We sell toys through supermarkets and online, and want a remote-control dancing robot for next Christmas. It must look like a walking humanoid but sell at a pocket-money-plus price.

1. It drives forwards and back, spins on the spot, and seems to step in time to music, two steps a second. Top speed is at least 0.12 m/s on smooth floors and tables. It must not topple.
2. A child can pose it by hand and the pose stays. The head turns at least 40° each way, the arms go level and overhead, the elbows bend 60° and the hands turn 75° each way.
3. With arms down and feet level it fits in 290 mm high, 170 mm wide and 120 mm deep. Mass is at most 500 g.
4. It obeys our existing 38 kHz infrared handset from in front and behind, and reacts to a hand waved before it. It plays songs and lights its eyes.
5. It plays for one hour and recharges within three. Our 5 V lead ends in a 3.5 × 1.35 mm plug with a 9.5 mm barrel and an 8 mm grip. It must not drive while charging.
6. The battery is reachable only with a tool, no wires show, and a blocked robot shuts its drive off.
7. It survives 50 N on any button, 30 N on the charging plug, 0.45 N·m (the toy standard's torque test) at neck, wrists, elbows, hips and arms lifted sideways, and 1 N·m on an arm swung round.
8. It is used indoors and dry.
9. We need 100,000 a year. It is a cheap product, so cost matters throughout.
10. The maker is a toy factory with a toolroom, moulding, printing, assembly and packing, and the usual suppliers of metal parts, springs, rubber, motors, electronics and fasteners.

---

## Stepping without lifting a foot

A robot that lifts its feet must also shift its weight sideways at every step. That takes at least one more drive than travel does, and it can fall. The brief asks only that it seems to step.

| Choice | Option taken | Option dropped, and why |
|---|---|---|
| Gait | Driven wheels hidden in each foot; legs swing passively | Lifted feet: more drives, and balance on one foot |
| Leg | Parallelogram of thigh and rear link | One-piece leg: at 15° a 100 mm sole tips by 100·sin 15° = 26 mm |
| Body position | A rocker ties the hips in opposition | Free hips: the body can drift to one end of the stride |
| Motor | Upright in the calf | Lying over the toe roller: 16 mm roller + 15 mm can + shell makes a taller boot |

Both motors together make it glide, opposed they run the legs to the ends of their stride and then spin it, and alternate pulses move one foot past the other. The hips swing ±15° on a 40 mm thigh, so one full step moves a foot 4 × 40 × sin 15° = 41 mm, from 21 mm behind its neighbour to 21 mm ahead. The link is as long as the thigh and lies 12 mm behind it, which keeps the sole level.

## The drive in each foot

A 130-size motor turns at 8,000 rpm under load. A crown gear (8:24) and three spur stages (10:28, 10:26, 10:26) give 56.8:1. The 20 mm wheels then turn at 141 rpm, or π × 0.020 × 141/60 = 0.148 m/s.

- Running: 0.7 mN·m × 56.8 × 0.65 efficiency = 26 mN·m, or 2.6 N at the wheel rims of one foot.
- At the driver's current limit: 2 mN·m gives 74 mN·m, or 7.4 N.
- Grip: even with the whole 440 g on one foot's wheels, 4.3 N × 0.8 = 3.4 N. The wheels slip before the motor stalls.
- Last gear mesh: 74/6.5 = 11 N on a 2.95 mm face of module 0.5. With a form factor of 0.25 that is about 31 MPa, under half of acetal's yield of about 65 MPa. Normal running gives 31 × 26/74 = 11 MPa, below its fatigue limit of roughly 25 MPa.

A full step in half a second needs ramps of about 0.67 m/s². With the centre of mass over the hips it lies 19 mm ahead of the wheel axle, and I estimate it 105 mm up. The robot then tips back at 9.81 × 19/105 = 1.8 m/s². The motors can exceed that, so the controller has to ramp every start and stop over 0.22 s: 0.148/0.22 = 0.67 m/s². The model doesn't specify these ramps yet.

## Legs a child will pull apart

I allow 20 N of splay at a foot, 123 mm below the hip: 2,460 N·mm. A hip stub borne only in its 5.5 mm plate would load the bore's edges with about 450 N. A hardened 4 mm shaft therefore runs 19 mm into each stub and ties the two in line. Its stress is 2,460/6.28 = 390 MPa.

Each acetal stub has a tapered square that a screw draws tight into the thigh. A 3 mm peg on the stub, 10 mm from the axis, runs in a curved slot and ends the stride. Under 0.45 N·m it carries 45 N, about 17 MPa in bending. Forks on the stubs hold the ends of the rocker's steel rod.

## Poses that hold

A plastic-on-plastic friction fit loses its grip with a few hundredths of wear. An O-ring squeezed from 1.5 to 1.25 mm loses only a fifth of its squeeze for 0.05 mm. Eleven rings therefore brake neck, wrists, elbows and sideways lift, at an estimated 35, 35, 80 and 150 mN·m. An arm of about 31 g held level, its mass 50 mm out, needs 15 mN·m.

The forward swing clicks every 30°, so both arms can be set alike. A sprung steel strip presses on a notched acetal wheel, at an estimated 75 mN·m. Moulded stops end every travel.

## Materials, and what moulding asks

At 100,000 a year, tools pay for nearly every shaped piece. Body and limbs split along a middle plane, so each half opens straight, and screw posts and ribs stand along the pull.

| Pieces | Material | Process |
|---|---|---|
| Head, torso, arm and leg shells, arm pivots and caps, hip plates, links, cell tray, ears, ankle hubs, trims | ABS, coloured through | Injection moulding; only the thigh panels need side cores |
| Gears, gear cases, wheels, rollers, hip stubs, rocker sleeve, click wheels | Acetal, for dry running | Injection moulding |
| Visor, sensor windows, power button | Tinted polycarbonate, to pass light | Injection moulding |
| Tyres | TPE | Injection moulding |
| Wheel axles, rocker rod | Cold-heading steel C10C | Cold heading and knurling |
| Click strips | Spring steel 301 | Stamping and forming |
| Cell pad | Foam | Die cutting |
| Boards | FR4 | Surface mounting |
| Motors and their capacitors, cell, speaker, charging socket and its washer, switch, connectors, sleeving, cable tie, shafts, pins, O-rings, 41 screws | – | Bought |

## Power, senses and wires

Average play draws 0.5 A, so a 0.5 Ah lithium polymer cell gives the hour at best, while it is new. It lies in a walled tray with 1 mm to swell into. It charges at 0.25 A. The charging voltage shuts off the motor bridges and the amplifier, so the robot cannot drive on the lead.

The socket's nose is flush with an 8.4 mm recess for the plug's 8 mm grip, so the 9.5 mm barrel goes fully home in the 10 mm deep socket. A screwed washer behind the socket takes the push.

Two infrared emitters and a receiver behind the chest see hands and the handset. A second receiver on the main board looks backwards through the white shell, which has no window. The controller reads the motor currents and ends a stall after half a second. Against a wall the wheels slip and no motor stalls, so it must also end any drive, steady or in steps, after 20 s, until the handset's key is let go and pressed again. This second limit isn't in the model yet. A free robot covers 0.148 × 20 = 3.0 m in that time. Slipping doesn't overload the motors meanwhile: the floor holds back at most 3.4 N, and both feet give 2 × 2.6 = 5.2 N in normal running.

Motor leads are pinched in the gear case, then run up the shin, past the knee pivot and through thigh and hip. The neck passes four leads to speaker and eyes.

## Building and opening it

1. Close the gearboxes and press on the wheels.
2. Stack each leg from its outer half, laying the leads in open channels. The hip stub closes the stack, its groove sliding over them; the thigh's screws and outer panel follow.
3. Join the legs with shafts, rocker and one screw.
4. Build the arms from forearm and fist up to the shoulder, and build the head.
5. Fit trims, sensors, cell and main board in the torso front. Screwed caps hold the arms against their click strips.
6. Lay in legs and head, plug in the leads, and close the back with three screws.

The same three screws open the body for service. The cell then lies behind the main board, which has four screws, and its tray has two more. The charging socket's wires have slack, so the back can come away while still connected.

## Check against the brief

| Target | Verdict |
|---|---|
| 0.12 m/s | Met by calculation: 0.148 m/s |
| Spins on the spot | To be tested; the toe rollers must skid sideways |
| Two steps a second | To be tested; needs 0.67 m/s² ramps |
| No toppling | To be tested; starts and stops need the 0.67 m/s² ramps, still to be programmed, and must stay below 1.8 m/s² |
| Pose ranges | Met: neck ±45° (40° asked), sideways lift 110° (level), swing to 180° (overhead), elbow 70° (60°), wrist ±90° (75°). The arm must first be lifted about 20° from the side |
| Poses stay | To be tested; holding torques are estimates |
| 290 × 170 × 120 mm | Met: about 260 × 150 × 101 mm |
| 500 g | Met by estimate: about 440 g piece by piece, which is over my own goal of 395 g but within the limit |
| Handset, gestures, songs, eyes | Provided; sensing range to be tested, above all through the windowless back, which needs a window if the range falls short |
| One hour | To be tested: 0.5 Ah/0.5 A = 1.0 h, with no margin for an aged cell. A larger cell and tray, or a lower average draw, is needed before release |
| Recharge in three hours | 0.5/0.25 = 2 h plus the final taper; to be tested |
| No driving on charge | Met by the interlock |
| Battery, wires | Met: screwed back, inside leads |
| Blocked drive shuts off | Met for jammed wheels, which are cut off after half a second. Open for wheels that slip against a wall, until the controller gets its 20 s limit. Long free runs and dances will be interrupted too; trials must show whether 20 s suits play |
| 50 N on the button | To be tested: the force ends in the switch and its board. If the switch isn't rated for 50 N, the button needs its own stop on the torso |
| 30 N on the plug | To be tested |
| 0.45 N·m | To be tested; the hip's stop peg sees about 17 MPa and the wrist's stop about 20 MPa |
| 1 N·m at the shoulder | To be tested; the stop sees about 205 N |
| Indoors and dry | Met; nothing is sealed |
| 100,000 a year, cheap | The processes suit the volume; not costed, so parts, tools and assembly have yet to be priced |

I accept some looseness for cheap plain bearings: each leg has about 0.6° of free splay, and the body can rock slightly. Nothing centres the stride, so the legs stay where the wheels leave them. The leads flex at hip and knee with every step, and need a life test.

design.py (build123d, millimetres) builds the pieces and their assembly, and ends with product, the parts list, where each made piece names the folder of its shop programs. Its other words: bodies: what moves as one, the first standing still; joins: how the copies of a body hold; joints: a tree, each at 0 in the pose drawn; stops: copies that meet at the end of a range; loops: pins that close a linkage; couples: gears, screws, belts and cables; followers: pushed along until they touch; rolls: how it runs on the floor; cables: drawn only; order: each copy with the way it comes from, and how far; show: about six seconds of the product at work; along: threaded on before the wire is fixed; bends: pressed aside as the other moves; yearly: how many are made in a year; spec: the ratings, loads, sizes and flows of such a product; drives: what moves each axis. Part 1 of 3:

FILE: design.py
"""Remote-control dancing toy robot. x is its right, y its front, z up; its back faces -y.
A motor in each shin drives two wheels under the heel. The legs are parallelograms that a rocker in the pelvis swings against each other; head and arms are set by hand."""
import math
from collections import namedtuple
from functools import cache
from itertools import zip_longest

from build123d import *


# ---------------------------------------------------------------- skeleton
LEG_X = 37                                    # seam plane of a leg
HIP, KNEE = (-3, 123), (-1, 83)               # (y, z)
LINK_OFFSET = 12                              # the link's pins lie so far behind hip and knee
LINK_TOP, LINK_FOOT = (HIP[0] - LINK_OFFSET, HIP[1]), (KNEE[0] - LINK_OFFSET, KNEE[1])
ROCKER = (HIP[0], 143)                        # (y, z)
SHOULDER, SHOULDER_TILT = (52.5, 197.5), 8    # (x, z) of the spread pivot; the swing axis rises outward
ELBOW = (2.5, -28.5)                          # (y, z) from the spread pivot
FOREARM = 38                                  # elbow to wrist
NECK_Z = 214.5
ELBOW_BENT = 15
STRIDE, NECK_TURN, WRIST_TURN = 15, 45, 90    # each way
SWING, SPREAD, ELBOW_RANGE = (-45, 180), 110, 70

# ---------------------------------------------------------------- moulding and screws
WALL, RIB = 1.8, 1.4
DRAFT, SKIN_DRAFT, CORE_DRAFT = 1, 1.5, 0.7
PLAY = 0.3                                    # in a moulded pivot
LEG_PLAY, PIN_PLAY, TIGHT = 0.15, 0.08, 0.04  # at hip and knee; on the legs' steel pins; the interference of what is clamped or pressed
DEEP = 36                                     # past every wall: bosses and ribs end where they meet it
Screw = namedtuple("Screw", "d length head head_height pilot clear well post")
BIG = Screw(2.6, 8, 4.9, 2.1, 2.05, 2.9, 5.4, 5.4)
SMALL = Screw(2, 6, 3.8, 1.6, 1.55, 2.3, 4.3, 4.4)
SPIGOT, SEAT = 0.8, 2.2                       # a post's spigot past the seam; a screw head above the seam
JOURNAL = 6.8                                 # pivots round a screw
STUD_D, STUD_HOLE = 2.2, 2.4                  # the trims' studs
# O-rings brake what is set by hand: about 35 mN m at neck and wrists, 80 at the elbows and 150 where the arms spread
RING, SHOULDER_RING, CORD, SQUEEZED, RING_GAP = 7, 10, 1.5, 1.25, 0.15  # bores, the cord free and fitted, and the gap between the faces beside it
RING_PEG, RING_BEAD, RING_GROOVE = RING + 0.2, RING + 1, 1.8
PIN_D, PIN_LENGTH = 2, 16                     # ISO 2338 pins of gears and rollers
CREASE, DOME, CUT = "crease", "dome", Mode.SUBTRACT

# ---------------------------------------------------------------- moulded forms
# Each form is drawn for the way its mould opens, the pull. A place (a, b, h) lies h along the pull;
# (a, b) is (y, z) for a pull along x, (x, z) along y, and (x, y) along z.
X, Y, Z = Vector(1, 0, 0), Vector(0, 1, 0), Vector(0, 0, 1)


def tan(degrees):
    return math.tan(math.radians(degrees))


def polar(at, radius, degrees):
    return at[0] + radius * math.cos(math.radians(degrees)), at[1] + radius * math.sin(math.radians(degrees))


def turned(points, degrees, about=(0, 0)):
    """Points (a, b, ...) turned about a point."""
    c, s = math.cos(math.radians(degrees)), math.sin(math.radians(degrees))
    return [(about[0] + (a - about[0]) * c - (b - about[1]) * s, about[1] + (a - about[0]) * s + (b - about[1]) * c, *rest) for a, b, *rest in points]


def moved(points, by):
    return [(a + by[0], b + by[1], *rest) for a, b, *rest in points]


def rect(a0, a1, b0, b1, radius=0):
    return [(a0, b0, radius), (a1, b0, radius), (a1, b1, radius), (a0, b1, radius)]


def spot(pull, a, b, h):
    return Vector(pull.X * h, a, b) if pull.X else Vector(a, pull.Y * h, b) if pull.Y else Vector(a, b, pull.Z * h)


def lathe(pull, at, profile):
    """A body of revolution from its profile, (radius, h). A third entry ends an arc: a point on it, or DOME for a sphere's cap."""
    point, edges = lambda r, h, *_: spot(pull, at[0] + r, at[1], h), []
    for p, q in zip(profile, profile[1:] + profile[:1]):
        if len(q) == 2:
            edges.append(Edge.make_line(point(*p), point(*q)))
        elif q[2] is DOME:
            pole, rim = sorted((p, q), key=lambda end: end[0])
            edges.append(Edge.make_tangent_arc(point(*pole), spot(pull, 1, 0, 0), point(*rim)))
        else:
            edges.append(Edge.make_three_point_arc(point(*p), point(*q[2]), point(*q)))
    return Solid.revolve(Face(Wire(edges)), 360, Axis(spot(pull, *at, 0), pull))


def peg(pull, at, d, h0, h1, draft=DRAFT, lead=0):
    """A pin or bore, d across at h0, that narrows toward h1 by its draft and ends in a lead-in chamfer."""
    end, way = d / 2 - abs(h1 - h0) * tan(draft), math.copysign(1, h1 - h0)
    tip = [(end, h1 - way * lead), (end - lead, h1)] if lead else [(end, h1)]
    return lathe(pull, at, [(0, h0), (d / 2, h0), *tip, (0, h1)])


def contour(pull, corners, h, inset=0):
    """A closed outline of corners (a, b, radius), set in by inset."""
    points = [Vector(*c[:2]) for c in corners]
    hand = math.copysign(1, sum(p.cross(q).Z for p, q in zip(points, points[1:] + points[:1])))
    place, ends = lambda v: spot(pull, v.X, v.Y, h), []
    for k, corner in enumerate(corners):
        u, v = (points[k] - points[k - 1]).normalized(), (points[(k + 1) % len(points)] - points[k]).normalized()
        tip = points[k] + Z.cross(u + v) * (hand * inset / (1 + u.dot(v)))
        radius = corner[2] if len(corner) > 2 else 0
        radius = radius and max(radius - inset * hand * math.copysign(1, u.cross(v).Z), 0.1)
        half = math.acos(u.dot(v)) / 2
        leg = radius * math.tan(half)
        ends.append((tip - u * leg, tip + (v - u).normalized() * radius * (1 / math.cos(half) - 1), tip + v * leg, radius))
    edges = []
    for (start, middle, end, radius), following in zip(ends, ends[1:] + ends[:1]):
        if radius:
            edges.append(Edge.make_three_point_arc(place(start), place(middle), place(end)))
        if (following[0] - end).length > 1e-6:
            edges.append(Edge.make_line(place(end), place(following[0])))
    return Wire(edges)


def prism(pull, corners, h0, h1, draft=DRAFT, inset=0):
    """A rib, pad or window with that outline at h0, narrowing toward h1 by its draft."""
    return Solid.make_loft([contour(pull, corners, h0, inset), contour(pull, corners, h1, inset + abs(h1 - h0) * tan(draft))], ruled=True)


def lug(pull, *levels):
    """A stop, tab or window that tapers through levels (outline, h)."""
    return Solid.make_loft([contour(pull, corners, h) for corners, h in levels], ruled=True)


def stud(pull, at, root, seat, blank):
    """A peg that is heat-staked to a head behind its seat; the blank has it straight."""
    r = STUD_D / 2
    end = [(r - 0.04, seat - 1.4 * STUD_D), (r - 0.3, seat - 1.55 * STUD_D)] if blank else [(r + 1, seat), (r + 0.7, seat - 1)]
    return lathe(pull, at, [(0, root), (r + (root - seat) * tan(0.6), root), (r, seat), *end, (0, end[-1][1])])


def domed(h0, h1, last, first=0):
    """Levels (h, inset) on a quarter ellipse that starts with draft."""
    angles = [math.radians(a) for a in range(6, 79, 12)]
    rise, fall = [math.sin(a) - math.sin(angles[0]) for a in angles], [math.cos(angles[0]) - math.cos(a) for a in angles]
    return [(h0 + (h1 - h0) * r / rise[-1], first + (last - first) * f / fall[-1]) for r, f in zip(rise, fall)]


def pillow(pull, corners, levels, ruled=False):
    """An outline lofted through levels (h, inset)."""
    return Solid.make_loft([contour(pull, corners, h, inset) for h, inset in levels], ruled)


def even(rows, step, crowd=0):
    """Rows at steps that crowd toward both ends, on curves that pass through the given ones and never overshoot them."""
    steps = [math.hypot(b[0] - a[0], max(abs(v - u) for u, v in zip(a[1:4], b[1:4]))) for a, b in zip(rows, rows[1:])]
    rates = [[(v - u) / h for u, v in zip(a, b)] for a, b, h in zip(rows, rows[1:], steps)]
    slopes = [rates[0], *([2 * p * q / (p + q) if p * q > 0 else 0 for p, q in zip(a, b)] for a, b in zip(rates, rates[1:])), rates[-1]]
    out, count = [], max(round(sum(steps) / step), 4)
    for i in range(count + 1):
        s, k = sum(steps) * (i / count - crowd * math.sin(math.tau * i / count)), 0
        while k < len(steps) - 1 and s > steps[k]:
            s, k = s - steps[k], k + 1
        t, h = s / steps[k], steps[k]
        out.append([(1 + 2 * t) * (1 - t) ** 2 * a + t * (1 - t) ** 2 * h * p + t * t * (3 - 2 * t) * b + t * t * (t - 1) * h * q
                    for a, b, p, q in zip(rows[k], rows[k + 1], slopes[k], slopes[k + 1])])
    return out


def creased(rows):
    """The smooth runs of a table of rows; a row that ends in CREASE closes one run and opens the next."""
    runs = [[]]
    for row in rows:
        sizes = [v for v in row if v is not CREASE]
        runs[-1].append((*sizes, 0)[:7])
        if row[-1] is CREASE:
            runs.append([runs[-1][-1]])
    return [run for run in runs if len(run) > 1]


def centred(rows):
    """Rows (z, half width, height, fullness, sag) of a shell that is the same on both sides."""
    return [(z, -half, half, high, full, full, *rest) for z, half, high, full, *rest in rows]


def limb(pull, rows, facets=False, step=2.5, crowd=0.08):
    """Half of a link's skin, standing on its seam plane and lofted along z. A row (z, a0, a1, height, fullness at a0, fullness at a1, sag)
    is one section: fullness 0.55 is an ellipse and 1 nearly square, and sag moves its crown along z. With facets the section is chamfered."""
    runs = [run if len(run) == 2 else even(run, step, crowd) for run in creased(rows)]
    chain = [runs[0][0], *(row for run in runs for row in run[1:])]
    z0, z1, sections = chain[0][0], chain[-1][0], []
    for k, (z, a0, a1, high, full0, full1, sag) in enumerate(chain):
        below, above = chain[max(k - 1, 0)], chain[min(k + 1, len(chain) - 1)]
        steep = min(math.hypot(1, max(abs(above[i] - below[i]) for i in (1, 2)) / (above[0] - below[0])), 3)
        lean, middle = min(high * tan(SKIN_DRAFT) * steep, (a1 - a0) / 8), (a0 + a1) / 2
        shear = tan(SKIN_DRAFT) * (z0 + z1 - 2 * z) / (z1 - z0)
        a0_top, a1_top = a0 + lean, a1 - lean
        points = [(a0, 0, 0), (a0 + lean * full0, high * full0, 0), (middle + (a0_top - middle) * full0, high, sag),
                  (middle + (a1_top - middle) * full1, high, sag), (a1 - lean * full1, high * full1, 0), (a1, 0, 0)]
        points = [spot(pull, a, z + dz + shear * h, h) for a, h, dz in points]
        sections.append(Wire.make_polygon(points, close=False) if facets else Wire([Edge.make_bspline(points, [0] * 4 + [0.5] * 2 + [1] * 4, 3)]))
    faces, first = [], 0
    for run in runs:
        faces += Shell.make_loft(sections[first:first + len(run)], ruled=len(run) == 2).faces()
        first += len(run) - 1
    ends = [Edge.make_line(s @ 0, s @ 1) for s in (sections[0], sections[-1])]
    rim = [e for f in faces for e in f.edges() if abs((e @ 0.5).dot(pull)) < 1e-6]
    caps = [Face(Wire([*s.edges(), line])) for s, line in zip((sections[0], sections[-1]), ends)]
    return Solid(Shell([*faces, *caps, Face(Wire(rim + ends))])).fix()


def room(pull, rows, z0, z1, wall=WALL, facets=False, step=3):
    """The hollow of limb(rows) between z0 and z1: its sections set in by the wall."""
    fine, inner = [row for run in creased(rows) for row in even(run, 0.25)], []
    count = max(round(1.5 * (z1 - z0) / step), 4)
    for z in (z0 + (z1 - z0) * k / count for k in range(count + 1)):
        *_, full0, full1, sag = min(fine, key=lambda row: abs(row[0] - z))
        reach = lambda level, i: [(row, math.sqrt(wall ** 2 - d * d)) for row in fine if abs(d := row[0] + i * row[6] - level) < wall] or [(min(fine, key=lambda row: abs(row[0] - z)), wall)]
        inner.append((z, max(row[1] + d for row, d in reach(z, 0)), min(row[2] - d for row, d in reach(z, 0)),
                      min(row[3] - d for row, d in reach(z + sag, 1)), full0, full1, sag if z0 < z < z1 else 0))
    eased = lambda z, i, way: way * min(way * row[i] + 3 * abs(row[0] - z) for row in inner)  # no ledges inside
    return limb(pull, [(z, eased(z, 1, -1), eased(z, 2, 1), eased(z, 3, 1), *rest) for z, _, _, _, *rest in inner], facets, step, crowd=0.12)


def boss(pull, at, d, h0=0, toward=None):
    """A boss from the wall; with toward (degrees) it is webbed to the side wall that lies that way."""
    if toward is None:
        return peg(pull, at, d, h0, DEEP, -CORE_DRAFT)
    return rib(pull, moved(turned([(-d / 2, -d / 2, d / 2), (d / 2 + 4, -d / 2), (d / 2 + 4, d / 2), (-d / 2, d / 2, d / 2)], toward), at), h0)


def post(pull, at, screw, h0=0, d=None, toward=None, depth=DEEP + 1):
    """The boss that a screw cuts its thread in."""
    return boss(pull, at, d or screw.post, h0, toward) - peg(pull, at, screw.pilot, h0, min(h0 + depth, DEEP + 1), 0.6)


def spigot(pull, at, screw):
    """The post's end, which centres it in the other half."""
    bore = screw.pilot / 2
    return lathe(pull, at, [(bore, 0), (bore + 1.1, 0), (bore + 1, -SPIGOT), (bore + 0.1, -SPIGOT)])


def well_boss(pull, at, screw, h0=0, toward=None):
    return boss(pull, at, screw.well + 2.5, h0, toward)


def well(pull, at, screw, seat=SEAT, centred_by_spigot=True):
    """The screw's well and clearance hole."""
    r, socket, clear = screw.well / 2, screw.pilot / 2 + 1.2, screw.clear / 2
    below = [(socket + 0.05, -1), (socket - 0.05, SPIGOT + 0.05), (clear, SPIGOT + 0.05)] if centred_by_spigot else [(clear, -1)]
    return lathe(pull, at, [(0, -1), *below, (clear, seat), (r, seat), (r + (DEEP - seat) * tan(CORE_DRAFT), DEEP), (0, DEEP)])


def socket(pull, at, bore, h0=0, wall=1.1):
    """A tube from the wall that takes a peg."""
    grow = (DEEP - h0) * tan(CORE_DRAFT)
    return lathe(pull, at, [(bore / 2, h0 + 0.3), (bore / 2 + 0.3, h0), (bore / 2 + wall, h0), (bore / 2 + wall + grow, DEEP), (bore / 2 - grow, DEEP)])


def running_bore(pull, at, d, h0, waist, h1):
    """A bore that cavity and core form from both ends, d across where they meet."""
    return lathe(pull, at, [(0, h0), (d / 2 + (waist - h0) * tan(0.6), h0), (d / 2, waist), (d / 2 + (h1 - waist) * tan(0.6), h1), (0, h1)])


def rib(pull, corners, h0=0):
    """A rib from the wall, with that outline at its free edge."""
    return prism(pull, corners, h0, DEEP, -CORE_DRAFT)


def half_round(pull, axis, profile, at=(0, 0, 0)):
    """This half's share of a body of revolution (radius, station) whose axis lies in the seam."""
    side = pull.cross(axis)
    face = Face(Wire.make_polygon([Vector(at) + side * r + axis * s for r, s in profile]))
    return Solid.revolve(face, 180, Axis(at, axis))


def bore(axis, at, d, s0, s1):
    """A round seat across the seam, from s0 to s1 along its axis."""
    return Solid.make_cylinder(d / 2, s1 - s0, Plane(Vector(at) + axis * s0, z_dir=axis))


def ring_peg(top):
    """The profile of a peg's end, which keeps its O-ring behind a bead."""
    r, bead = RING_PEG / 2, RING_BEAD / 2
    return [(r, top), (r, top - 2.2), (bead, top - 2.5), (bead, top - 2.8), (r - 0.2, top - 3.4)]


def ring_seat(pull, half, z):
    """A rib that squeezes the O-ring at that height as the halves close; its mouth has a lead-in."""
    r = RING_PEG / 2 + SQUEEZED
    mouth = prism(pull, rect(-r - 0.4, r + 0.4, z - 2, z + 2), 0, 1.5, 25)
    return rib(pull, rect(-half, half, z - 0.8, z + 0.8)) - [bore(Z, (0, 0, z), 2 * r, -2, 2), mouth]


def score(pull, body, start, end, h0, depth=0.4):
    """A fine groove in a body, from start to end as seen along the pull."""
    way = math.degrees(math.atan2(end[1] - start[1], end[0] - start[0]))
    return prism(pull, moved(turned(rect(0, math.dist(start, end), -0.3, 0.3), way), start), h0, DEEP, -DRAFT) - Pos(pull * -depth) * body


def mirrored(piece):
    with BuildPart() as other:
        add(piece)
        mirror(about=Plane.YZ, mode=Mode.REPLACE)
    return other.part


# ---------------------------------------------------------------- gearbox, drawn about the leg's seam plane
MODULE, PRESSURE_ANGLE, BACKLASH, SHIFT = 0.5, 20, 0.05, 0.25
MOTOR_TEETH, CROWN_TEETH, PINION_TEETH, SECOND_TEETH, THIRD_TEETH, AXLE_TEETH = 8, 24, 10, 28, 26, 26
RATIO = CROWN_TEETH / MOTOR_TEETH * SECOND_TEETH * THIRD_TEETH * AXLE_TEETH / PINION_TEETH ** 3
WHEEL_D, WHEEL_X, WHEEL_WIDTH, WHEEL_SEAT, TREADS, TYRE_STRETCH = 20, 11, 5, 15.5, 24, 0.7  # a tyre lies between its wheel's flange and the gear case
AXLE, AXLE_D, AXLE_LENGTH, AXLE_CHAMFER, PRESS = (-22, WHEEL_D / 2), 2.5, 2 * (WHEEL_X + WHEEL_WIDTH), 0.3, 0.05
AXLE_END_D, COLLAR_D, COLLAR_X = 2, 3.6, 0.9  # the wheels are pressed up to the axle's shoulders, the gear up to its collar
THIRD_WAY, SECOND_WAY, CROWN_WAY = 28, 18, 90  # each gear from the one it drives, degrees above forward
THIRD = polar(AXLE, MODULE * (AXLE_TEETH + PINION_TEETH) / 2, THIRD_WAY)
SECOND = polar(THIRD, MODULE * (THIRD_TEETH + PINION_TEETH) / 2, SECOND_WAY)
CROWN = polar(SECOND, MODULE * (SECOND_TEETH + PINION_TEETH) / 2, CROWN_WAY)
FACE, STEP, STACK, GEAR_BORE, GEAR_HUB = 1.8, 2.4, 6.7, 2.12, 3.9  # wheel width, step from wheel to wheel, from the seam to the outer half's bosses
SECOND_X, PINION_FACE, END_PLAY = -1.2, 4, 0.15
HUB_END = STACK - END_PLAY
THIRD_X, AXLE_GEAR_X = SECOND_X + STEP, SECOND_X + 2 * STEP
CROWN_BACK, CROWN_ROOT, CROWN_TIP, CROWN_RING = -4.2, -2.75, -1.75, (5.8, 7)
MOTOR_Z, MOTOR_CAN, MOTOR_FLATS, MOTOR_LENGTH = CROWN[1] + 13.5, 20, 15, 25  # 130 size
MOTOR_SHAFT, MOTOR_NOSE, MOTOR_TAIL, MOTOR_TAG = (2, 8.5), (6, 1.6), (10, 2), 7.5
MOTOR_TOP = MOTOR_Z + MOTOR_LENGTH
CASE_HALF, CASE_WALL, CASE_PAD = 9.2, 1.5, 10.5
PIN_ROOM, PINION_FLOOR = (-7.1, 9.6), 0.8     # the floors of the pins' holes take the longest pin of the standard; the pinion bottoms on the motor's shaft
CASE = [(-30.9, 1.1, 8.9), (-16.5, 1.1, 6), (-8, 6.5, 3), (10, 6.5, 3.4), (10, 17, 4), (6.3, 24, 4), (6.3, 66.7, 2), (-17.3, 66.7, 2), (-17.3, 56, 2), (-22.7, 52, 3.4), (-22.7, 36, 4), (-30.9, 24, 4)]
CASE_SCREWS, CASE_PEGS, CASE_PEG = [(6.6, 9.9), (-27.4, 22.7), (-19.3, 50.2)], [(0, 10.5), (-17, 25)], 4
LEAD_D, LEAD_GAP, LEAD_CLAMP = 0.8, 0.6, (5, MOTOR_TOP + 3.9)  # the halves pinch the motor's leads, so that the knee doesn't bend them at the tags
ROLLER, ROLLER_WIDTH, ROLLER_WEB = (30, 8), 8, 1.4


def flank(teeth, shift, radius):
    """Half the angle that an involute tooth fills at that radius."""
    pitch, involute = MODULE * teeth / 2, lambda angle: math.tan(angle) - angle
    angle = math.radians(PRESSURE_ANGLE)
    thick = MODULE * (math.pi / 2 + 2 * shift * tan(PRESSURE_ANGLE)) - BACKLASH
    return thick / 2 / pitch + involute(angle) - involute(math.acos(min(pitch * math.cos(angle) / radius, 1)))


def spur(pull, teeth, h0, h1):
    """An involute gear with a tooth on its first axis; pinions are shifted out and wheels in."""
    shift, pitch = SHIFT if teeth <= PINION_TEETH else -SHIFT, MODULE * teeth / 2
    root, tip = pitch + MODULE * (shift - 1.25), pitch + MODULE * (shift + (0.85 if shift > 0 else 1))
    radii, edges = [root + (tip - root) * k / 4 for k in range(5)], []
    point = lambda r, angle: spot(pull, r * math.cos(angle), r * math.sin(angle), h0)
    for k in range(teeth):
        middle, following = math.tau * k / teeth, math.tau * (k + 1) / teeth
        up, down = ([point(r, middle + way * flank(teeth, shift, r)) for r in radii] for way in (-1, 1))
        edges += [Edge.make_spline(up), Edge.make_line(up[-1], down[-1]), Edge.make_spline(down[::-1]), Edge.make_line(down[0], point(root, following - flank(teeth, shift, root)))]
    return Solid.extrude(Face(Wire(edges)), pull * (h1 - h0))


def crown_tooth():
    """A face-gear tooth: at each radius, the rack that runs with the motor's pinion."""
    sections = []
    for radius in (CROWN_RING[0], CROWN_RING[1] - 0.1):
        rolling = radius * MOTOR_TEETH / CROWN_TEETH
        slope = math.tan(math.acos(MODULE * MOTOR_TEETH / 2 * math.cos(math.radians(PRESSURE_ANGLE)) / rolling))
        half = rolling * (math.pi / MOTOR_TEETH - flank(MOTOR_TEETH, SHIFT, rolling)) - BACKLASH
        wide = lambda x: max(half - (x + rolling) * slope, 0.11)
        sections.append(Wire.make_polygon([(x, radius, way * wide(x)) for x, way in ((CROWN_ROOT, -1), (CROWN_TIP, -1), (CROWN_TIP, 1), (CROWN_ROOT, 1))]))
    return Solid.make_loft(sections, ruled=True)


def make_motor_pinion():
    with BuildPart() as pinion:
        add(spur(Z, MOTOR_TEETH, 0, PINION_FACE))
        add(peg(Z, (0, 0), 5.2, PINION_FACE, PINION_FACE + 2))
        r, mouth = (MOTOR_SHAFT[0] - PRESS) / 2, PINION_FACE + 2
        add(lathe(Z, (0, 0), [(0, PINION_FLOOR), (r, PINION_FLOOR), (r, mouth - 0.3), (r + 0.3, mouth), (0, mouth)]), mode=CUT)
    return pinion.part


def make_crown_gear():
    with BuildPart() as gear:
        add(peg(X, (0, 0), 2 * CROWN_RING[1], CROWN_BACK, CROWN_ROOT, 0))
        add([crown_tooth().rotate(Axis.X, 360 * k / CROWN_TEETH) for k in range(CROWN_TEETH)])
        add(spur(X, PINION_TEETH, CROWN_ROOT, THIRD_X))
        add(peg(X, (0, 0), GEAR_HUB, THIRD_X, HUB_END, CORE_DRAFT))
        add(running_bore(X, (0, 0), GEAR_BORE, -STACK, THIRD_X, STACK), mode=CUT)
    return gear.part


def make_second_gear():
    with BuildPart() as gear:
        add(spur(X, SECOND_TEETH, SECOND_X, SECOND_X + FACE))
        add(spur(X, PINION_TEETH, SECOND_X + FACE, AXLE_GEAR_X))
        add(peg(X, (0, 0), GEAR_HUB, AXLE_GEAR_X, HUB_END))
        add(running_bore(X, (0, 0), GEAR_BORE, -STACK, THIRD_X + 1, STACK), mode=CUT)
    return gear.part


def make_third_gear():
    with BuildPart() as gear:
        add(spur(X, THIRD_TEETH, THIRD_X, THIRD_X + FACE))
        add(spur(X, PINION_TEETH, THIRD_X + FACE, HUB_END))
        add(running_bore(X, (0, 0), GEAR_BORE, 0, THIRD_X + FACE, STACK), mode=CUT)
    return gear.part


def led_in(pull, d, h0, h1, lead=0.3):
    """A press bore with a chamfer at both mouths."""
    r = d / 2
    return lathe(pull, (0, 0), [(0, h0), (r + lead, h0), (r, h0 + lead), (r, h1 - lead), (r + lead, h1), (0, h1)])


def make_axle_gear():
    with BuildPart() as gear:
        add(spur(X, AXLE_TEETH, AXLE_GEAR_X, HUB_END))
        add(led_in(X, AXLE_D - PRESS, AXLE_GEAR_X, HUB_END), mode=CUT)
    return gear.part


def headed(length, end_d, steps):
    """The profile of a cold-headed rod: chamfered ends, and steps (diameter, z) between them."""
    r, end = end_d / 2, length / 2
    return [(0, -end), (r - AXLE_CHAMFER, -end), (r, AXLE_CHAMFER - end), *((d / 2, z) for d, z in steps), (r, end - AXLE_CHAMFER), (r - AXLE_CHAMFER, end), (0, end)]


def collar(z0, z1):
    return [(AXLE_D, z0), (COLLAR_D, z0), (COLLAR_D, z1), (AXLE_D, z1)]


AXLE_PROFILE = headed(AXLE_LENGTH, AXLE_END_D, [(AXLE_END_D, -WHEEL_X), (AXLE_D, -WHEEL_X), *collar(COLLAR_X, AXLE_GEAR_X), (AXLE_D, WHEEL_X), (AXLE_END_D, WHEEL_X)])


def make_axle():
    """Knurled under the gear and the wheels; the gear passes over the thinner end untouched."""
    with BuildPart() as axle:
        add(lathe(Z, (0, 0), AXLE_PROFILE))
    return axle.part


def make_wheel():
    r, hub, w = WHEEL_SEAT / 2, (AXLE_END_D - PRESS) / 2, WHEEL_WIDTH
    with BuildPart() as wheel:
        add(lathe(Z, (0, 0), [(hub, 0), (r + 0.9, 0), (r + 0.9, 0.9), (r, 0.9), (r - 0.05, w - 0.3), (r - 0.35, w), (r - 1.3, w), (r - 1.4, 1.4), (2.5, 1.4), (2.4, w), (hub, w)]))
    return wheel.part


def make_tyre():
    with BuildPart() as tyre:
        with BuildSketch():
            Circle(WHEEL_D / 2)
            with PolarLocations(WHEEL_D / 2, TREADS, 180 / TREADS):
                Circle(0.5, mode=CUT)
            Circle((WHEEL_SEAT - TYRE_STRETCH) / 2, mode=CUT)
        extrude(amount=WHEEL_WIDTH - 0.9)
    return tyre.part


def make_roller():
    r, w, hole = ROLLER[1], ROLLER_WIDTH / 2, GEAR_BORE / 2
    side = [(r - 0.1, w - 1.1), (r - 0.7, w - 0.5), (r - 1.5, w - 0.5), (r - 1.6, ROLLER_WEB / 2), (2.3, ROLLER_WEB / 2), (2.2, w), (hole, w)]
    with BuildPart() as roller:
        add(lathe(X, (0, 0), [(r, 0), *side, *((a, -h) for a, h in side[::-1])]))
    return roller.part


@cache
def gear_case(side):
    pull, floor = X * side, CASE_HALF - CASE_WALL
    front, back = CROWN[0] + MOTOR_CAN / 2 + 0.2, CROWN[0] - MOTOR_CAN / 2 - 0.2
    bosses = dict.fromkeys((AXLE, THIRD, SECOND, CROWN), (5.4, STACK))  # each up to its gear: diameter, and from the seam
    if side < 0:
        bosses |= {AXLE: (4.8, 0), THIRD: (4.8, 2 * END_PLAY - SECOND_X), SECOND: (GEAR_HUB, END_PLAY - SECOND_X), CROWN: (4.8, END_PLAY - CROWN_BACK)}
    with BuildPart() as hollow:
        add(prism(pull, CASE, 0, floor, inset=CASE_WALL))
        add([rib(pull, rect(-27, front + 1, MOTOR_Z - CASE_WALL, MOTOR_Z - 0.1)), rib(pull, rect(back - RIB, back - 0.1, MOTOR_Z - 1, 56))], mode=CUT)  # motor cradle
        add([peg(pull, at, d, reach, CASE_HALF, -CORE_DRAFT) for at, (d, reach) in bosses.items()], mode=CUT)
        add([post(pull, at, SMALL, d=JOURNAL) if side > 0 else well_boss(pull, at, SMALL) for at in CASE_SCREWS], mode=CUT)
    with BuildPart() as case:
        add(prism(pull, CASE, 0, CASE_HALF))
        add([peg(pull, at, CASE_PEG, CASE_HALF, CASE_HALF + 3.5, lead=0.4) for at in CASE_PEGS])
        add([peg(pull, at, 5, CASE_HALF, CASE_PAD) for at in (bosses if side > 0 else [AXLE])])
        add(prism(pull, rect(LEAD_CLAMP[0] - 1, LEAD_CLAMP[0] + 1, MOTOR_TOP, LEAD_CLAMP[1] + 2.6), 0, 3.3))
        add(prism(pull, rect(LEAD_CLAMP[0] - 2, LEAD_CLAMP[0] + 2, LEAD_CLAMP[1] - 1.6, LEAD_CLAMP[1] + 1.6), -1, LEAD_GAP / 2, 10), mode=CUT)
        add(hollow.part, mode=CUT)
        if side > 0:
            add([spigot(pull, at, SMALL) for at in CASE_SCREWS])
        else:
            add([well(pull, at, SMALL) for at in CASE_SCREWS], mode=CUT)
            add(peg(pull, AXLE, 4.8, 0, END_PLAY - COLLAR_X))
            saddle = [(-2.2, -2.1, 2), (0.5, -2.1), (0.5, 2.1), (-2.2, 2.1, 2)]
            add(prism(pull, moved(turned(saddle, SECOND_WAY), THIRD), 2 * END_PLAY - SECOND_X, END_PLAY - THIRD_X, CORE_DRAFT))  # up to the third gear, past the second
        add([peg(pull, at, PIN_D + 0.05, -2, abs(PIN_ROOM[side > 0]), 0) for at in (THIRD, SECOND, CROWN)], mode=CUT)
        add(peg(pull, AXLE, AXLE_D + 0.15, CASE_PAD, -2, -0.55), mode=CUT)
        add(bore(Z, (0, CROWN[0], MOTOR_Z), MOTOR_NOSE[0] + 0.1, -2, 0.5), mode=CUT)
        add(bore(Z, (0, CROWN[0], MOTOR_TOP), MOTOR_TAIL[0] + 0.2, -0.5, 3), mode=CUT)
        add(prism(pull, rect(CROWN[0] - MOTOR_TAG - 1.6, CROWN[0] + MOTOR_TAG + 1.6, MOTOR_TOP - 1, MOTOR_TOP + 3), -1, 1.4, 5), mode=CUT)  # for the tags
    return case.part


def make_motor():
    with BuildPart() as motor:
        with BuildSketch():
            Circle(MOTOR_CAN / 2)
            Rectangle(MOTOR_FLATS, MOTOR_CAN, mode=Mode.INTERSECT)
        extrude(amount=MOTOR_LENGTH)
        add([peg(Z, (0, 0), MOTOR_NOSE[0], 0, -MOTOR_NOSE[1], 0), peg(Z, (0, 0), MOTOR_TAIL[0], MOTOR_LENGTH, MOTOR_LENGTH + MOTOR_TAIL[1], 0)])
        with Locations(*[(0, way * MOTOR_TAG, MOTOR_LENGTH + 2) for way in (1, -1)]):
            Box(1.8, 0.4, 4)
        add(peg(Z, (0, 0), MOTOR_SHAFT[0] + 0.06, -2, MOTOR_LENGTH, 0), mode=CUT)
    return motor.part


def make_motor_shaft():
    with BuildPart() as shaft:
        add(peg(Z, (0, 0), MOTOR_SHAFT[0], MOTOR_LENGTH - 0.1, -MOTOR_SHAFT[1], 0, 0.2))
    return shaft.part


def make_capacitor():
    """A ceramic disc whose leads reach the motor's tags."""
    with BuildPart() as capacitor:
        Cylinder(2, 1.6)
        Cylinder(0.25, 2 * MOTOR_TAG - 0.4, rotation=(90, 0, 0))
    return capacitor.part


# ---------------------------------------------------------------- shin and foot, drawn about the leg's seam plane
# Rows: z, back, front, half width, fullness at the back and the front, sag.
SHOE = [(4.5, -43.5, 53, 28.3, .72, .5), (9, -43.5, 53, 28.3, .72, .5), (16, -43, 53, 27.2, .71, .51, -5), (22, -41.6, 52.3, 25, .69, .53, -9.2), (28, -39, 50, 22.6, .67, .56, -13, CREASE)]
SHIN = [(31, -35.8, 27, 20.5, .65, .58, -14.3, CREASE), (39, -36.8, 21, 21.8, .67, .58, -9), (48, -36, 17.5, 22.8, .68, .57, -3), (56, -32.5, 15.3, 22, .68, .58, -0.5), (64, -25.3, 14, 20, .68, .64),
        (72, -18.2, 15, 17, .7, .72), (80, -15, 23.5, 15, .7, .82), (83, -14, 23.5, 14.5, .7, .82)]
INNER_FULLNESS = (.09, .22)                   # the shoe's inner half is fuller at heel and toe
OUTER_CALF, OUTER_PLATE = (.1, .14, .12, .03, -.07, -.1), 2.5  # the outer half is fuller low in the calf and leaner above, and its plate's point stands further out
KNEE_BLOCK = [(72, -12.5, 0, 10.5, .8, .8), (76, -17.8, 0, 12.7, .76, .8, CREASE), (87, -18.5, 0, 12.7, .76, .8)]
KNEE_BOSS, KNEE_FORK, KNEE_EYE = 10.5, 10.3, 8.2  # radius; half the room in the fork; radius of the thigh's eye
KNEE_FACES, KNEE_RING = {1: 19.3, -1: 22.8}, 5.2  # outer and inner
HUB, HUB_D, HUB_SEAT, HUB_FACE = (-5, 24.3), 21, 15.4, 25.6
ANKLE_PLATE = [(10, 24, 21), (8.5, 32, 21), (3.5, 38.5, 22), (-5, 41.3, 23.2), (-14, 39.3, 23.2), (-22.5, 34, 21.7), (-30, 26.8, 18.6),
               (-22.5, 19, 21.8), (-14, 13.6, 23), (-5, 11.5, 23.5), (3, 13, 23), (8, 17.5, 22)]  # (y, z, x) round its edge, from the front over its point
FOOT_SCREWS = {(-41.1, 11.3): 180, (50, 11.3): 0}  # place, and the way to the wall
WELL_MOUTH = [(1, 7.5), (2.2, 9.5), (2.95, 13), (3.25, DEEP)]  # where their wells open through the rim: half width, and from the seam
INSTEP = [(12, -16, 37, 21.5, .6, .64), (27.5, -16, 37, 21.5, .6, .64, -13, CREASE), (30.6, -16, 34.6, 21.3, .6, .64, -14.3, CREASE), (32.8, -16, 23, 18.5, .6, .62, -14.6, CREASE), (34, -16, 15, 14, .6, .6)]
SCORE_WAY = 192                               # the fine line across ankle plate, hub and knee boss
LINK_HALF, LINK_HUB = 5, 7.5                  # half width, and half width of the lower hub
LINK_SHAFT, LINK_PIN, PIN_SLACK = (4, 84), (3, 22), 0.35  # the steel shaft of both links' tops; ISO 2338 at their feet; room at each end of a pin
SOLE_Z, SOLE_RIM, SOLE_HEEL_CAP, SOLE_CAP = 2, 9, 15, 18
SOLE_HEEL, SOLE_TOE = (-41.5, -38), (13, 25)  # where the rim steps up
SOLE_MARGINS = [(SOLE_Z, 0.5), (3.5, 1.4), (5.5, 1.9), (20, 2.25)]  # the rim stands out so far from the shoe at each height


def foot_rows(rows, side):
    return rows if side > 0 else [(*row[:4], row[4] + INNER_FULLNESS[0], row[5] + INNER_FULLNESS[1], *row[6:]) for row in rows]


def ankle_plate(pull, size=1, wall=0):
    """A pointed plate that rises from its edge to the round hub."""
    count, lift = len(ANKLE_PLATE), OUTER_PLATE * (pull.X > 0) / (HUB[0] - min(ANKLE_PLATE)[0])
    ring = lambda size: [(HUB[0] + (y - HUB[0]) * size, HUB[1] + (z - HUB[1]) * size, x + lift * max(HUB[0] - y, 0)) for y, z, x in ANKLE_PLATE]
    foot = [spot(pull, y, z, 10) for y, z, _ in ring(size + 0.04)]
    edge = [spot(pull, y, z, x - wall * 0.7) for y, z, x in ring(size)]
    hub = [spot(pull, *polar(HUB, (HUB_D + 1) / 2 * size, 360 * k / count), HUB_FACE - wall) for k in range(count)]
    ridge = [(a + b) / 2 + pull * (b - a).dot(pull) * 0.2 for a, b in zip(edge, hub)]
    return Solid.make_loft([Wire([Edge.make_spline(p[:count // 2 + 1]), Edge.make_spline(p[count // 2:] + p[:1])]) for p in (foot, edge, ridge, hub)], ruled=True)


def sole(pull, margins, wall=0):
    """This half's share of the sole and its rim, or with a wall the room in them."""
    _, heel, toe, half, *fullness = SHOE[0]
    rows = [(z, heel - margin + wall, toe + margin - wall, half + margin - wall, *fullness, CREASE) for z, margin in margins]
    edge = [(heel - 9, SOLE_HEEL_CAP), (SOLE_HEEL[0], SOLE_HEEL_CAP, 3), (SOLE_HEEL[1], SOLE_RIM, 2), (SOLE_TOE[0], SOLE_RIM, 6), (SOLE_TOE[1], SOLE_CAP, 6), (toe + 9, SOLE_CAP)]
    outline = prism(pull, edge + [(toe + 9, -3), (heel - 9, -3)], -1, DEEP, inset=wall)
    if pull.X < 0 and not wall:
        outline += peg(pull, min(FOOT_SCREWS), BIG.well + 3.6, -1, DEEP)  # the rim rises over the heel screw's well
    return limb(pull, foot_rows(rows, pull.X)) & outline


@cache
def shin(side):
    pull, outer = X * side, side > 0
    rows = foot_rows(SHOE, side) + [(*row[:4], row[4] + fuller * outer, *row[5:]) for row, fuller in zip_longest(SHIN, OUTER_CALF, fillvalue=0)]
    pin_seat, knee, floor = ROLLER_WIDTH / 2 + 2 * PLAY, KNEE_FACES[side], SOLE_Z + WALL
    knee_boss = lathe(pull, KNEE, [(0, KNEE_FORK), (KNEE_BOSS, KNEE_FORK), (KNEE_BOSS - 0.4, knee - 4), (7, knee, (9.2, knee - 1.5)), (KNEE_RING, knee), (KNEE_RING - 0.6, knee - 1), (0, knee - 0.5, DOME)])
    skin, plate = limb(pull, rows), ankle_plate(pull)
    with BuildPart() as hollow:
        add(room(pull, rows, floor + 1.5, SHIN[-1][0] - WALL))
        add(sole(pull, [(floor, SOLE_MARGINS[1][1]), *SOLE_MARGINS[2:]], WALL))
        add(Pos(-1.3 * side, -1.4, -2) * skin & prism(pull, rect(28, 56, 14, 34), 0, 16))  # cores out the toe cap
        add(room(pull, KNEE_BLOCK, 75, 88, 1.6, facets=True))
        add(lathe(pull, KNEE, [(0, 9), (KNEE_BOSS - WALL, 9), (KNEE_BOSS - 2.2, knee - 4.8), (6.3, knee - 2.8), (0, knee - 2.8)]))
        add(ankle_plate(pull, 0.86, WALL if outer else 2.9))
        add([boss(pull, at, BIG.post, toward=way) if outer else well_boss(pull, at, BIG, toward=way) for at, way in FOOT_SCREWS.items()], mode=CUT)
        add([socket(pull, at, CASE_PEG + 0.2, CASE_HALF + 0.1, 1.4) for at in CASE_PEGS], mode=CUT)
        add(rib(pull, rect(-20, KNEE[0] - KNEE_EYE, KNEE_BLOCK[-1][0] - 2.2, 90), LINK_HUB + 0.8), mode=CUT)  # closes the block beside the link
        add(socket(pull, ROLLER, 1.7, pin_seat, 1.5), mode=CUT)
    with BuildPart() as half:
        add(skin)
        add(limb(pull, KNEE_BLOCK, facets=True))
        add(knee_boss - score(pull, knee_boss, polar(KNEE, KNEE_RING - 0.2, SCORE_WAY), polar(KNEE, KNEE_BOSS + 1, SCORE_WAY), knee - 4.5))
        add(plate - score(pull, plate, polar(HUB, 7.5, SCORE_WAY), polar(HUB, 20, SCORE_WAY), 20))
        add([limb(pull, INSTEP), sole(pull, SOLE_MARGINS)])
        add(hollow.part, mode=CUT)
        add(prism(pull, rect(AXLE[0] - 10.2, AXLE[0] + 11.2, -1, floor + 2.2), -1, WHEEL_X + WHEEL_WIDTH + 1, 3.5), mode=CUT)
        add(prism(pull, rect(ROLLER[0] - 7.8, ROLLER[0] + 7.8, 0, floor + 1), -1, pin_seat, 3.5), mode=CUT)
        add(prism(pull, rect(KNEE[0] - KNEE_BOSS - 1, KNEE[0] + KNEE_BOSS + 1, 79.5, 96), -1, KNEE_FORK, 3), mode=CUT)  # the fork for the thigh's eye
        add(peg(pull, KNEE, JOURNAL, 0, knee - 2, -CORE_DRAFT))
        add(peg(pull, LINK_FOOT, LINK_PIN[0] + 2.8, LINK_HUB + PLAY, KNEE_BLOCK[-1][3] - 0.9, -CORE_DRAFT))
        add(peg(pull, LINK_FOOT, LINK_PIN[0], LINK_HUB, LINK_PIN[1] / 2 + PIN_SLACK, 0), mode=CUT)
        add(peg(pull, ROLLER, PIN_D + 0.14, pin_seat - 1, PIN_LENGTH / 2 + PIN_SLACK, 0.6), mode=CUT)
        if outer:
            add([spigot(pull, at, BIG) for at in FOOT_SCREWS] + [spigot(pull, KNEE, SMALL)])
            add([peg(pull, KNEE, SMALL.pilot, 0, knee - 2.8, 0.6), *(peg(pull, at, BIG.pilot, 0, BIG.length - 1, 0.6) for at in FOOT_SCREWS)], mode=CUT)
            add(peg(pull, HUB, HUB_SEAT, HUB_FACE - WALL - 0.5, HUB_FACE + 1, 0), mode=CUT)
        else:
            add([well(pull, at, BIG) for at in FOOT_SCREWS] + [well(pull, KNEE, SMALL)], mode=CUT)
            add([lug(pull, *((moved(turned(rect(0, 9, -wide, wide), way), at), h) for wide, h in WELL_MOUTH)) for at, way in FOOT_SCREWS.items()], mode=CUT)
            add(lathe(pull, HUB, [(0, HUB_FACE - 0.2), (5.6, HUB_FACE - 1.3, DOME), (6.8, HUB_FACE + 0.1), (0, HUB_FACE + 0.1)]), mode=CUT)
    return half.part


def make_ankle_hub(blank=False):
    """Its lip is heat-staked over inside the shin; the blank has it straight."""
    r, seat = HUB_D / 2, (HUB_SEAT - 0.2) / 2
    lip = [(seat - 0.04, -WALL - 1.8), (seat - 0.96, -WALL - 1.8)] if blank else [(seat + 0.8, -WALL), (seat + 0.8, -WALL - 0.9), (seat - 1, -WALL - 0.9)]
    with BuildPart() as hub:
        add(lathe(Z, (0, 0), [(0, 1.1), (5.4, -0.6, DOME), (6.2, -0.6), (7.2, 1.4), (r - 0.6, 1.4), (r - 0.03, 0.8), (r, 0), (seat, 0), (seat, -WALL), *lip, (seat - 1, -2.2), (5, -2.2), (0, -0.5, DOME)]))
        add(prism(Z, rect(-r - 1, r + 1, -0.3, 0.3), 1, 2, -10), mode=CUT)
    return hub.part


# ---------------------------------------------------------------- thigh and link, drawn about the leg's seam plane
THIGH = [(90.5, -14.3, 23, 13.8, .85, .84), (96, -15.6, 23, 14, .88, .84), (106, -17.4, 18.8, 13.8, .92, .8), (116, -19, 13.3, 13.3, .95, .8), (124, -19, 9.3, 13, .95, .8),
         (131, -16.3, 6.3, 12.6, .92, .8), (135, -12, 2, 11.8, .9, .82), (137, -7.5, -2, 9.5, .8, .8)]
THIGH_FACE, THIGH_SWELL = 13.3, (2.4, 2.4, 1.8)  # its inner face at the hip; the inner half is wider in its lower rows
LINK_POCKET = (-9.5, 115.5)                   # front and floor of the recess for the link's top
LINK_NOTCH = 96.5
PANEL_AT, PANEL_SIZE, PANEL_SLANT, PANEL_SEAT, PANEL_HEIGHT = (-2.6, 114.8), (23, 42), 27, 10.5, 5
PANEL = moved(turned(rect(-PANEL_SIZE[0] / 2, PANEL_SIZE[0] / 2, -PANEL_SIZE[1] / 2, PANEL_SIZE[1] / 2, PANEL_SIZE[0] / 2), PANEL_SLANT), PANEL_AT)
PANEL_TABS = {(-1.5, 110.5): -1, (-5, 130.8): 1}  # place, and the side along z on which the thigh has its barb
TAB_WIDTH, TAB_T, TAB_END, BARB, BARB_WIDTH = 5, 1.1, 6.4, 0.5, 2
THIGH_SCREW = (3.5, 102.5)
STUB_D, STUB_SHANK, STUB_END, GROOVE = 10, 9.4, 6, (2.2, 3.4)  # the groove for the motor's leads: width, and floor from the axis
STUB_SQUARE, STUB_TAPER = 6.5, 3.5            # at the seam; the hip screw draws this taper tight in the thigh


def stub_square(h0, h1, inset=0):
    half = STUB_SQUARE / 2 - h0 * tan(STUB_TAPER)
    return prism(X, rect(-half, half, -half, half, 1.4), h0, h1, STUB_TAPER, inset)


@cache
def thigh(side):
    pull, outer, cheek = X * side, side > 0, KNEE_FORK - PLAY
    eye = [(KNEE[0] - KNEE_EYE, KNEE[1] - KNEE_EYE, KNEE_EYE), (KNEE[0] + KNEE_EYE, KNEE[1] - KNEE_EYE, KNEE_EYE), (KNEE[0] + KNEE_EYE, 96), (KNEE[0] - KNEE_EYE, 96)]
    pocket = rect(-25, LINK_POCKET[0], LINK_POCKET[1], 145, 1)
    link_way, rows = LINK_HALF + 0.6, [(z, a0, a1, half + swell * (not outer), *rest) for (z, a0, a1, half, *rest), swell in zip_longest(THIGH, THIGH_SWELL, fillvalue=0)]
    with BuildPart() as hollow:
        add(room(pull, rows, THIGH[0][0] + WALL, THIGH[-1][0] - WALL))
        add(peg(pull, KNEE, 2 * (KNEE_BOSS + 2.6), cheek - WALL, DEEP, -DRAFT), mode=CUT)
        add(prism(pull, eye, 0, cheek - WALL - 0.3, inset=1.6))
        add(prism(pull, pocket, -1, DEEP, -DRAFT, inset=-1.4) - (prism(pull, pocket, -1, DEEP, 3) if outer else []), mode=CUT)
        if outer:
            add(prism(pull, PANEL, PANEL_SEAT - WALL, DEEP, -DRAFT, inset=-1.6), mode=CUT)
            add([peg(pull, HIP, STUB_SQUARE + 4, 0, DEEP, -DRAFT), well_boss(pull, THIGH_SCREW, BIG)], mode=CUT)
        else:
            add(post(pull, THIGH_SCREW, BIG), mode=CUT)
    with BuildPart() as half:
        add(limb(pull, rows))
        add(prism(pull, eye, 0, cheek + 1))
        add(peg(pull, KNEE, 2 * (KNEE_BOSS + 0.4), cheek, DEEP, -DRAFT), mode=CUT)  # for the knee's boss
        if not outer:
            add(peg(pull, HIP, STUB_D + 2.4, 11.6, THIGH_FACE))
        add(hollow.part, mode=CUT)
        add(peg(pull, KNEE, JOURNAL + 2 * (cheek - 1) * tan(CORE_DRAFT) + LEG_PLAY, 5, 12, 0), mode=CUT)
        add(prism(pull, pocket, -1, link_way, 3, inset=0.1) if outer else prism(pull, pocket, -1, DEEP, -DRAFT), mode=CUT)
        add(prism(pull, rect(-15.8, LINK_POCKET[0] + 2.4, LINK_POCKET[1] - 4, LINK_POCKET[1] + 1.5), -1, link_way - 0.1), mode=CUT)
        add(prism(pull, rect(-20, KNEE[0] - KNEE_EYE + 2.4, 88.5, LINK_NOTCH + 0.3), -1, link_way, 3), mode=CUT)
        add(prism(pull, rect(KNEE[0] + 1, KNEE[0] + 9, KNEE[1] - 10, KNEE[1] - 3.5), -1, 1.8, 5), mode=CUT)  # for the motor's lead
        if outer:
            add(prism(pull, PANEL, PANEL_SEAT, DEEP, -DRAFT, inset=-0.1), mode=CUT)
            add(Pos(0, *HIP) * stub_square(-0.5, STUB_END, TIGHT / 2), mode=CUT)
            add([well(pull, HIP, BIG, STUB_END + 1.5, False), well(pull, THIGH_SCREW, BIG)], mode=CUT)
            floor, wall, crest = PANEL_SEAT - WALL, TAB_T / 2 + 0.15, TAB_T / 2 - BARB
            for (y, z), way in PANEL_TABS.items():
                add(prism(pull, rect(y - TAB_WIDTH / 2 - 0.2, y + TAB_WIDTH / 2 + 0.2, z - way * (wall + BARB), z + way * wall), floor - 0.5, PANEL_SEAT + 1, 0), mode=CUT)
                barb = [(floor, wall), (floor, crest), (floor + 0.3, crest), (floor + 1.1, wall)]
                add(prism(Y, [(x, z + way * s) for x, s in barb], y - BARB_WIDTH / 2, y + BARB_WIDTH / 2, 0))
        else:
            add(spigot(pull, THIGH_SCREW, BIG))
            add(peg(pull, HIP, STUB_SHANK + PIN_PLAY, 8, DEEP, 0), mode=CUT)
    return half.part


def tab_windows():
    """Each catches its barb on a slope, so that the panel can be prised off the screws."""
    floor, half = PANEL_SEAT - WALL, BARB_WIDTH / 2 + 0.2
    catch = lambda s: floor - 0.1 - (s - TAB_T / 2 + BARB) * tan(30)
    return [lug(Z, *((rect(catch(s), floor + 1.2 + more, y - half - more, y + half + more), z + way * s) for s, more in ((-0.6, 0), (0.8, 0.05)))) for (y, z), way in PANEL_TABS.items()]


@cache
def thigh_panel():
    top, (width, length) = PANEL_SEAT + PANEL_HEIGHT, PANEL_SIZE
    with BuildPart() as panel:
        add(pillow(X, PANEL, domed(PANEL_SEAT, top, 4.6)))
        add(prism(X, PANEL, top - 0.5, top + 1, -35, inset=6.2), mode=CUT)
        for k in range(-2, 2):
            bar = turned(rect(-4.4, 4.4, -1.1, 1.1, 1.1), 32)
            add(prism(X, moved(turned(moved(bar, (0, 5.2 * k + 2.6)), PANEL_SLANT), PANEL_AT), top - 0.6, top, 25))
        add(pillow(X, PANEL, domed(PANEL_SEAT, top - 2.1, 4, 1.5)), mode=CUT)
        w, t = TAB_WIDTH / 2, TAB_T / 2
        add([lug(X, *((rect(y - w - more, y + w + more, z - way * (t + more), z + way * (t + more - lead)), x) for more, lead, x in ((0.06, 0, top - 1.7), (-0.01, 0, TAB_END + 1), (-0.02, BARB, TAB_END))))
             for (y, z), way in PANEL_TABS.items()])
        add(tab_windows(), mode=CUT)
    return panel.part


def make_leg_link():
    bar = [(-15.9, 84), (-14.6, 90, 8), (-12.8, 96, 8), (-14.2, 112, 10), (-15, 121), (-11.2, 122), (-10.3, 112, 10), (-9, 96, 10), (-10.6, 88, 4), (-10.3, 84)]
    with BuildPart() as link:
        for pull in (X, -X):
            add([prism(pull, bar, 0, LINK_HALF - 0.1), peg(pull, LINK_TOP, 8, 0, LINK_HALF), peg(pull, LINK_FOOT, 6.3, 0, LINK_HUB)])
        for at, pin, half in ((LINK_TOP, LINK_SHAFT[0], LINK_HALF), (LINK_FOOT, LINK_PIN[0], LINK_HUB)):
            add(running_bore(X, at, pin + PIN_PLAY, -half - 1, 0, half + 1), mode=CUT)
    return link.part

# ---------------------------------------------------------------- arm, drawn for the right one about its spread pivot
SHOULDER_SHELL = [(-21, 14.5, 5), (-21, -15.8, 5), (-8, -16.2, 5), (13.3, -7.3, 11), (14.8, 13.5, 12), (-3, 18.6, 14)]
SHOULDER_HALF, SHOULDER_FACE, SHOULDER_BOSS, SHOULDER_TOP = 13.5, -13.5, (1.8, 1), 16
SHOULDER_LEVELS = [(0, 0), (11.7, 1.3), (SHOULDER_HALF, 2.9)]  # a band, and a chamfer to its flat face
SHOULDER_CREST = [(-10, 0), (-2, 11.3), (5, 0), (-2, -11.3)]  # in plan
ROOT_D, ROOT_FLANGE, ROOT_SQUARE = 11, (15, -15.9, -17.9), 6  # the root in the torso's seam; its flange: diameter, from, to
ROOT_LUG, LUG_HALF, LUG_TIP, STOP_RIB = 11, 2.2, 1.5, 2.4  # stops: reach; from the axis to a straight flank, and to the tip of a slanted one
DETENT_R, DETENT_X, DETENT_CLICKS, DETENT_DEPTH, DETENT_NOTCH = 7.5, (-21.6, -18.1), 12, 0.4, 2.5
STRIP_T, STRIP_LENGTH, STRIP_BEND, STRIP_RADIUS, STRIP_PRELOAD = 0.46, 27, 40, 1.9, 0.6  # it clicks at about 75 mN m
STRIP_FLANK, STRIP_WIDTH = 0.5, DETENT_X[1] - DETENT_X[0]
STRIP_RISE = (2 * STRIP_RADIUS + STRIP_T) * (1 - math.cos(math.radians(STRIP_BEND))) + STRIP_FLANK * math.sin(math.radians(STRIP_BEND))
STRIP_NOSE = (2 * STRIP_RADIUS + STRIP_T) * math.sin(math.radians(STRIP_BEND)) + STRIP_FLANK * math.cos(math.radians(STRIP_BEND))  # half its length
STRIP_Y = DETENT_R - DETENT_DEPTH - STRIP_PRELOAD + STRIP_RISE + STRIP_T  # the ledges that it lies on
CAP_SCREW, CAP_TOP = (-25.3, 0), DETENT_R + 1.9  # the cap holds the arm in its seat against the strip until the back is on
DISC_R, DISC_HALF, ARM_NECK, ARM_KEY, ARM_DECK = 11.7, 4.6, 9, 6, 1.7
UPPER_ARM = [(-30.3, -10.6, 11, 10, .76, .7), (-20, -11, 13, 10.6, .76, .7, CREASE), (-17.7, -10, 11.5, 9.4, .76, .7)]
ELBOW_BOSS, ELBOW_FORK, ELBOW_FACE, TONGUE = 7, 7.2, 11.8, 6.3
UPPER_ARM_PIN = (8.6, -21)
FOREARM_ROWS = [(-FOREARM, -8.3, 8.8, 8, .72, .7), (-26, -12, 12.3, 10.5, .72, .7), (-14, -14.3, 13.8, 11.8, .72, .7), (-5, -15, 13, 11.8, .72, .7, CREASE), (-1.9, -13.8, 11.5, 10.4, .72, .7)]
FOREARM_SCREW, FOREARM_PIN, FOREARM_PAD = (1.5, -30), (-5, -13), rect(-4.6, 5.4, -36.5, -26, 1)
WRIST_D, WRIST_LUG, WRIST_FLANGE = 7, 7, (5.2, -1.85, -4.05)  # the flange: radius, from, to
WRIST_RING_Z = WRIST_FLANGE[2] - 1.3
FIST = [(-23.5, 0.5, 8.5, 11.6, .85, .82), (-19, -0.7, 11, 12.8, .9, .85), (-13, -3.8, 11.6, 13.2, .92, .88), (-6, -8, 10.3, 12.8, .92, .88), (-2.6, -9, 9.2, 12.4, .92, .88), (-0.05, -8.8, 8.6, 12.2, .9, .88)]
FIST_SCREW, KNUCKLE = (3.5, -11.5), (-2.5, -27)
FINGER = [(10, -20), (7.8, -28.4, 4.5), (-10.5, -30, 2.1), (-11, -25.2, 2.1), (-0.2, -24.5, 1.2), (2.2, -20)]
FINGER_LEVELS = [(0, 0), (5, 0.1), (5.7, 0.7), (10.2, 0.8), (11.2, 1.6)]  # two fingers, the outer one shorter
THUMB = [(-7.5, -6), (-11.5, -15, 4), (-11.5, -23, 2), (-7.2, -23, 2), (-7, -15.5, 2), (-3.5, -9)]


@cache
def shoulder(side):
    pull, front = Y * side, side > 0
    flange_r, flange_from, flange_to = ROOT_FLANGE[0] / 2, *ROOT_FLANGE[1:]
    reach, slot, half = ARM_NECK / 2 + 0.08, DISC_HALF + 0.4, ROOT_SQUARE / 2
    with BuildPart() as hollow:
        add(pillow(pull, SHOULDER_SHELL, [(0, 1.7), (10.9, 2.9), (SHOULDER_HALF - 1.7, 3.7)], ruled=True))
        add(peg(pull, (0, 0), 11.6, 6, SHOULDER_TOP - 2.9, 0))
        add(rib(pull, rect(-30, SHOULDER_FACE + 1.6, -25, 25), -1), mode=CUT)
        add(socket(pull, (0, 0), SHOULDER_RING - 0.6, DISC_HALF + RING_GAP, 1.9), mode=CUT)  # bears on the O-ring in the arm's disc
        add(post(pull, (0, 0), SMALL, d=JOURNAL) if front else boss(pull, (0, 0), JOURNAL), mode=CUT)
    with BuildPart() as housing:
        add(pillow(pull, SHOULDER_SHELL, SHOULDER_LEVELS, ruled=True))
        add(pillow(pull, SHOULDER_SHELL, [(0, -0.7), (11.5, 1.15)]) & prism(Z, SHOULDER_CREST, 12, 22, 0))
        top = SHOULDER_TOP
        add(lathe(pull, SHOULDER_BOSS, [(0, 11), (10.9, 11), (10.7, top - 3.2), (8, top, (9.7, top - 1.3)), (7, top), (6.2, top - 1.3), (0, top, DOME)]))
        add(rib(pull, rect(-30, SHOULDER_FACE, -25, 25), -1), mode=CUT)
        add(hollow.part, mode=CUT)
        add(half_round(pull, X, [(0, SHOULDER_FACE + 0.8), (ROOT_D / 2, SHOULDER_FACE + 0.8), (ROOT_D / 2, flange_from + 0.05), (flange_r, flange_from), (flange_r, flange_to + 0.2), (2.5, flange_to - 0.05), (0, flange_to - 0.05)]))
        add(half_round(pull, X, [(0, SHOULDER_FACE + 2.5), (3.2, SHOULDER_FACE + 2.5), (3.2, flange_from + 0.2), (1, flange_from), (0, flange_from)]), mode=CUT)
        add(prism(pull, rect(DETENT_X[0], flange_to + 0.3, -half, half), 0, half))
        if front:
            add(spigot(pull, (0, 0), SMALL))
            add(lug(pull, *((rect(flange_to + 0.22 + thin, flange_from - 0.02 - thin, -LUG_TIP - wide, LUG_HALF + 0.08 - thin), h)
                            for thin, wide, h in ((0, 4.05, 4.5), (0.03, 4, ROOT_LUG - 4), (0.08, 0, ROOT_LUG)))))
        else:
            add(well(pull, (0, 0), SMALL), mode=CUT)
        top_edge = turned([(reach - slot, -8), (reach - slot, -28)], SPREAD)
        add(prism(pull, [(-reach, -8), (-reach, -28), (28, -28), *top_edge[::-1], (8, -3), (5, -6.5)], 0, slot, 3), mode=CUT)  # the slot that the arm spreads in
        add(bore(Z, (reach - slot + 0.02, 0, 0), 2 * slot - 0.04, -28, -8).rotate(Axis.Y, -SPREAD), mode=CUT)
    return housing.part


def make_detent_wheel():
    """Pressed on the root's square, it also holds the shoulder's halves together there."""
    width, bore_half = STRIP_WIDTH - 0.5, (ROOT_SQUARE - 2 * TIGHT) / 2
    with BuildPart() as wheel:
        with BuildSketch():
            Circle(DETENT_R)
            with PolarLocations(DETENT_R - DETENT_DEPTH + DETENT_NOTCH, DETENT_CLICKS):
                Circle(DETENT_NOTCH, mode=CUT)
        extrude(amount=width)
        add(lug(Z, *((rect(-half, half, -half, half), h) for half, h in ((bore_half + 0.3, 0), (bore_half, 0.3), (bore_half, width - 0.3), (bore_half + 0.3, width)))), mode=CUT)
    return wheel.part
